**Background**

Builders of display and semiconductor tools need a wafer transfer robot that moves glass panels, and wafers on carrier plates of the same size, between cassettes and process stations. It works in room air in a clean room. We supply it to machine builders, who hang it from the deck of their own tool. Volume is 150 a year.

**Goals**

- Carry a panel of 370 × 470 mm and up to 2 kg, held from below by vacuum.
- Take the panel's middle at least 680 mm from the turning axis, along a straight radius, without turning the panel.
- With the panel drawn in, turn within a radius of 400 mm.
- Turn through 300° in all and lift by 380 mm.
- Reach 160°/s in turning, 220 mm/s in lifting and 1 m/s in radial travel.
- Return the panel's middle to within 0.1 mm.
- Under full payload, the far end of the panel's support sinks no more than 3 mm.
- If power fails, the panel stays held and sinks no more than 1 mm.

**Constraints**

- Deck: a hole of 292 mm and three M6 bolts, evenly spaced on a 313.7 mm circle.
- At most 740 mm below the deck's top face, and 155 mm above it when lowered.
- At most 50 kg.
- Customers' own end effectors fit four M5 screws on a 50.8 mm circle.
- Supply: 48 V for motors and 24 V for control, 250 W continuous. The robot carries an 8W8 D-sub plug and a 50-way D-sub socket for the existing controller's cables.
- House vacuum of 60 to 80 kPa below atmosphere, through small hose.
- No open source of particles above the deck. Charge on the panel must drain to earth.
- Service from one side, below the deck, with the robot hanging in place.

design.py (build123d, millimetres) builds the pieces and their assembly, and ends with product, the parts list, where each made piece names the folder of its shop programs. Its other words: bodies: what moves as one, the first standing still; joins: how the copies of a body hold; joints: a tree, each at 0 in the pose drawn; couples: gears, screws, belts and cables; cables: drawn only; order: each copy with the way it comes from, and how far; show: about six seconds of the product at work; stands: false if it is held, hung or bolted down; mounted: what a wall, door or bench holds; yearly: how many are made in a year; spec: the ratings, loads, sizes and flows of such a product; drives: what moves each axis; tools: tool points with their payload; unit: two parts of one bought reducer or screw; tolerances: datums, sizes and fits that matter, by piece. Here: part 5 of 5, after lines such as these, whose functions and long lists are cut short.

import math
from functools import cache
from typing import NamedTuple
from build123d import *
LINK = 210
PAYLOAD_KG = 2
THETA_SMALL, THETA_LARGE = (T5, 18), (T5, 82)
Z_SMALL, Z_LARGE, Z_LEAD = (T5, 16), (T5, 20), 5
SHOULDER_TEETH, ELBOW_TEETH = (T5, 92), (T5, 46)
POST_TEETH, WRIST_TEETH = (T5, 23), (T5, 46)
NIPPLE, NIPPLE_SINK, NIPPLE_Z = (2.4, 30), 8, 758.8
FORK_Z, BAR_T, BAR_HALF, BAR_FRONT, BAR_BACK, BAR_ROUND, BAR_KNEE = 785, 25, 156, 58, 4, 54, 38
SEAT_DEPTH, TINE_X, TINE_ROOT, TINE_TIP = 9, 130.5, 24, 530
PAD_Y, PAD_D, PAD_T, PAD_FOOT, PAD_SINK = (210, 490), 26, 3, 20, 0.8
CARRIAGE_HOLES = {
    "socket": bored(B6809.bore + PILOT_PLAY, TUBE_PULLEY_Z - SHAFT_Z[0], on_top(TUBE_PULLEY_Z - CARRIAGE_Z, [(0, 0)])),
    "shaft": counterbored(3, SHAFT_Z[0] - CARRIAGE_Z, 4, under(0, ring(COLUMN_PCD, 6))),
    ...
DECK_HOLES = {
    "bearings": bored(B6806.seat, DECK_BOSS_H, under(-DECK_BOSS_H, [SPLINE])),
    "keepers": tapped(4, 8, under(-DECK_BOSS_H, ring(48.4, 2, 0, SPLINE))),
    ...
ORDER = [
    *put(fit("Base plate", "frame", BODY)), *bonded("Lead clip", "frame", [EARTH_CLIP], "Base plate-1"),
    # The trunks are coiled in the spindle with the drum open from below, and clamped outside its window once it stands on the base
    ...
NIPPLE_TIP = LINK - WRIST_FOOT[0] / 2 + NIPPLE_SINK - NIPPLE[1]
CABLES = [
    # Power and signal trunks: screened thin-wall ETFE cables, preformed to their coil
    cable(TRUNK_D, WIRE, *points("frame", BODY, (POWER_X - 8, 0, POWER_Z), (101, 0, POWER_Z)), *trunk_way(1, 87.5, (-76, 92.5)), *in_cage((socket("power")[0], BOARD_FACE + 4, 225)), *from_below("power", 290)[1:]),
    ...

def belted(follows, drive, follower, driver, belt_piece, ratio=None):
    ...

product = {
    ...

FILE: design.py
    "couples": [
        # These three belts are carried round a pulley that stands still, so the other wheel turns against its carrier
        belted("elbow", "shoulder", "Elbow hub-1", "Shoulder pulley-1", "Inner arm belt", -SHOULDER_TEETH[1] / ELBOW_TEETH[1]),
        belted("wrist", "elbow", "Wrist hub-1", "Elbow pulley-1", "Outer arm belt", -POST_TEETH[1] / WRIST_TEETH[1]),
        belted("theta shaft", "theta", "Theta pinion-1", "Theta drum-1", "Theta belt", -THETA_LARGE[1] / THETA_SMALL[1]),
        belted("inner idler", "shoulder", "Idler roller-1", "Shoulder pulley-1", "Inner arm belt"),
        belted("outer idler", "elbow", "Idler roller-2", "Elbow pulley-1", "Outer arm belt"),
        belted("spline nut", "shoulder", "Spline pulley-1", "Tube pulley-1", "Tube belt"),
        {**belted("tube idler", "shoulder", "Wide idler roller-1", "Tube pulley-1", "Tube belt"), "crossed": True},  # the belt is open, and the idler runs on its back
        {"follows": "spline", "drive": "spline nut", "ratio": 1, "between": ["Spline shaft-1", "Spline nut-1"], "unit": True},  # a ball spline, whose nut also slides with Z
        belted("left shaft", "spline", "Third stage pinion-1", "Third stage pulley-1", "R third belt"),
        belted("front shaft", "left shaft", "Second stage pinion-1", "Second stage pulley-1", "R second belt"),
        belted("R rotor", "front shaft", "Motor pinion-1", "First stage pulley-1", "R first belt"),
        belted("theta rotor", "theta shaft", "Motor pinion-2", "First stage pulley-2", "Theta first belt"),
        {"follows": "screw", "drive": "Z", "ratio": -360 / Z_LEAD, "between": ["Ball screw-1", "Ball nut-1"], "unit": True},
        belted("Z rotor", "screw", "Z motor pulley-1", "Screw pulley-1", "Z belt"),
    ],
    "drives": [  # the belts give 89.4 : 1 on the shoulder, 27.8 : 1 on theta, and 4 mm of lift for a turn of the motor
        {"joint": "shoulder", "by": ["Motor stator-1", "Motor rotor-1"], "rated": 7, "peak": 8, "speed": 165},  # the amplifier's limit: 140 N on the third belt, whose teeth bear 230
        {"joint": "theta", "by": ["Motor stator-2", "Motor rotor-2"], "rated": 5, "peak": 7.5, "speed": 180},  # and this one under the 52 N that the MXL belt bears
        {"joint": "Z", "by": ["Motor stator-3", "Motor rotor-3"], "rated": 280, "peak": 800, "speed": 254, "brake": True},
    ],
    "tools": [{"on": "Tine-2", "at": [TINE_X, sum(PAD_Y) / 2, FORK_Z + SEAT_DEPTH], "payload_kg": PAYLOAD_KG}],  # the sheet lies on both tines, its middle between them
    # Rails, all from the controller's cabinet through the 8W8 plug and the power trunk to the interface board:
    #   three PWM outputs of its servo amplifiers, 48 V, limited to 1.1 A (R), 3 A (theta) and 6 A (Z): the motor leads;
    #   24 V 1 A: the brake (0.3 A), the valve (0.1 A) and the braking relay, each from a MOSFET on the board, and the 5 V converter.
    # 5 V 0.5 A from that converter: three encoders, five limit switches and the vacuum switch, each by its own lead to the board;
    #   their signals, and the commands for brake and valve, pass through the signal trunk and the 50-way socket.
    # The stop button on the controller ramps the axes down, then cuts the amplifiers and the brake command. Then, as at a power cut,
    #   the Z brake sets, hastened by a suppressor across its coil, the relay on the board drops and lays resistors across the R and theta motors, and the vacuum stays on.
    # Earth comes in on the plugs' shells and a contact of the socket; wires take it to the cage and both links, and the wrist bearings' grease to the fork.
    "cables": CABLES,
    "tolerances": {name: {"features": [{"at": list((p * Pos(0, 0, -4)).position), "position": 0.02} for p in table["dowels"].places]}
                   for name, table in (("Carriage", CARRIAGE_HOLES), ("Carriage deck", DECK_HOLES))},
    "order": ORDER,
    "stands": False,
    "mounted": ["Top flange-1"],
    "show": [
        {"move": {"theta": -60, "Z": 60}, "seconds": 1},
        {"move": {"shoulder": 75}, "seconds": 1.2},
        {"move": {"Z": 90}, "seconds": 0.4},
        {"move": {"shoulder": -20}, "seconds": 1.2},
        {"move": {"theta": -160, "Z": 400}, "seconds": 1.4},
        {"move": {"shoulder": 75}, "seconds": 1.2},
        {"move": {"Z": 370}, "seconds": 0.4},
        {"move": {"shoulder": 0}, "seconds": 1},
    ],
    "spec": {
        "grams": 39000,
        "volts": 48,
        "watts": 250,
        "flows": [{"of": "air", "bar": -0.8, "in": [side * TINE_X, PAD_Y[1], FORK_Z + SEAT_DEPTH], "out": [LINK - NIPPLE_TIP - 2, 0, NIPPLE_Z], "bore": 1.2} for side in (-1, 1)],  # from a pad to the wrist's nipple; hose and valve carry it on to the inlet
    },
}
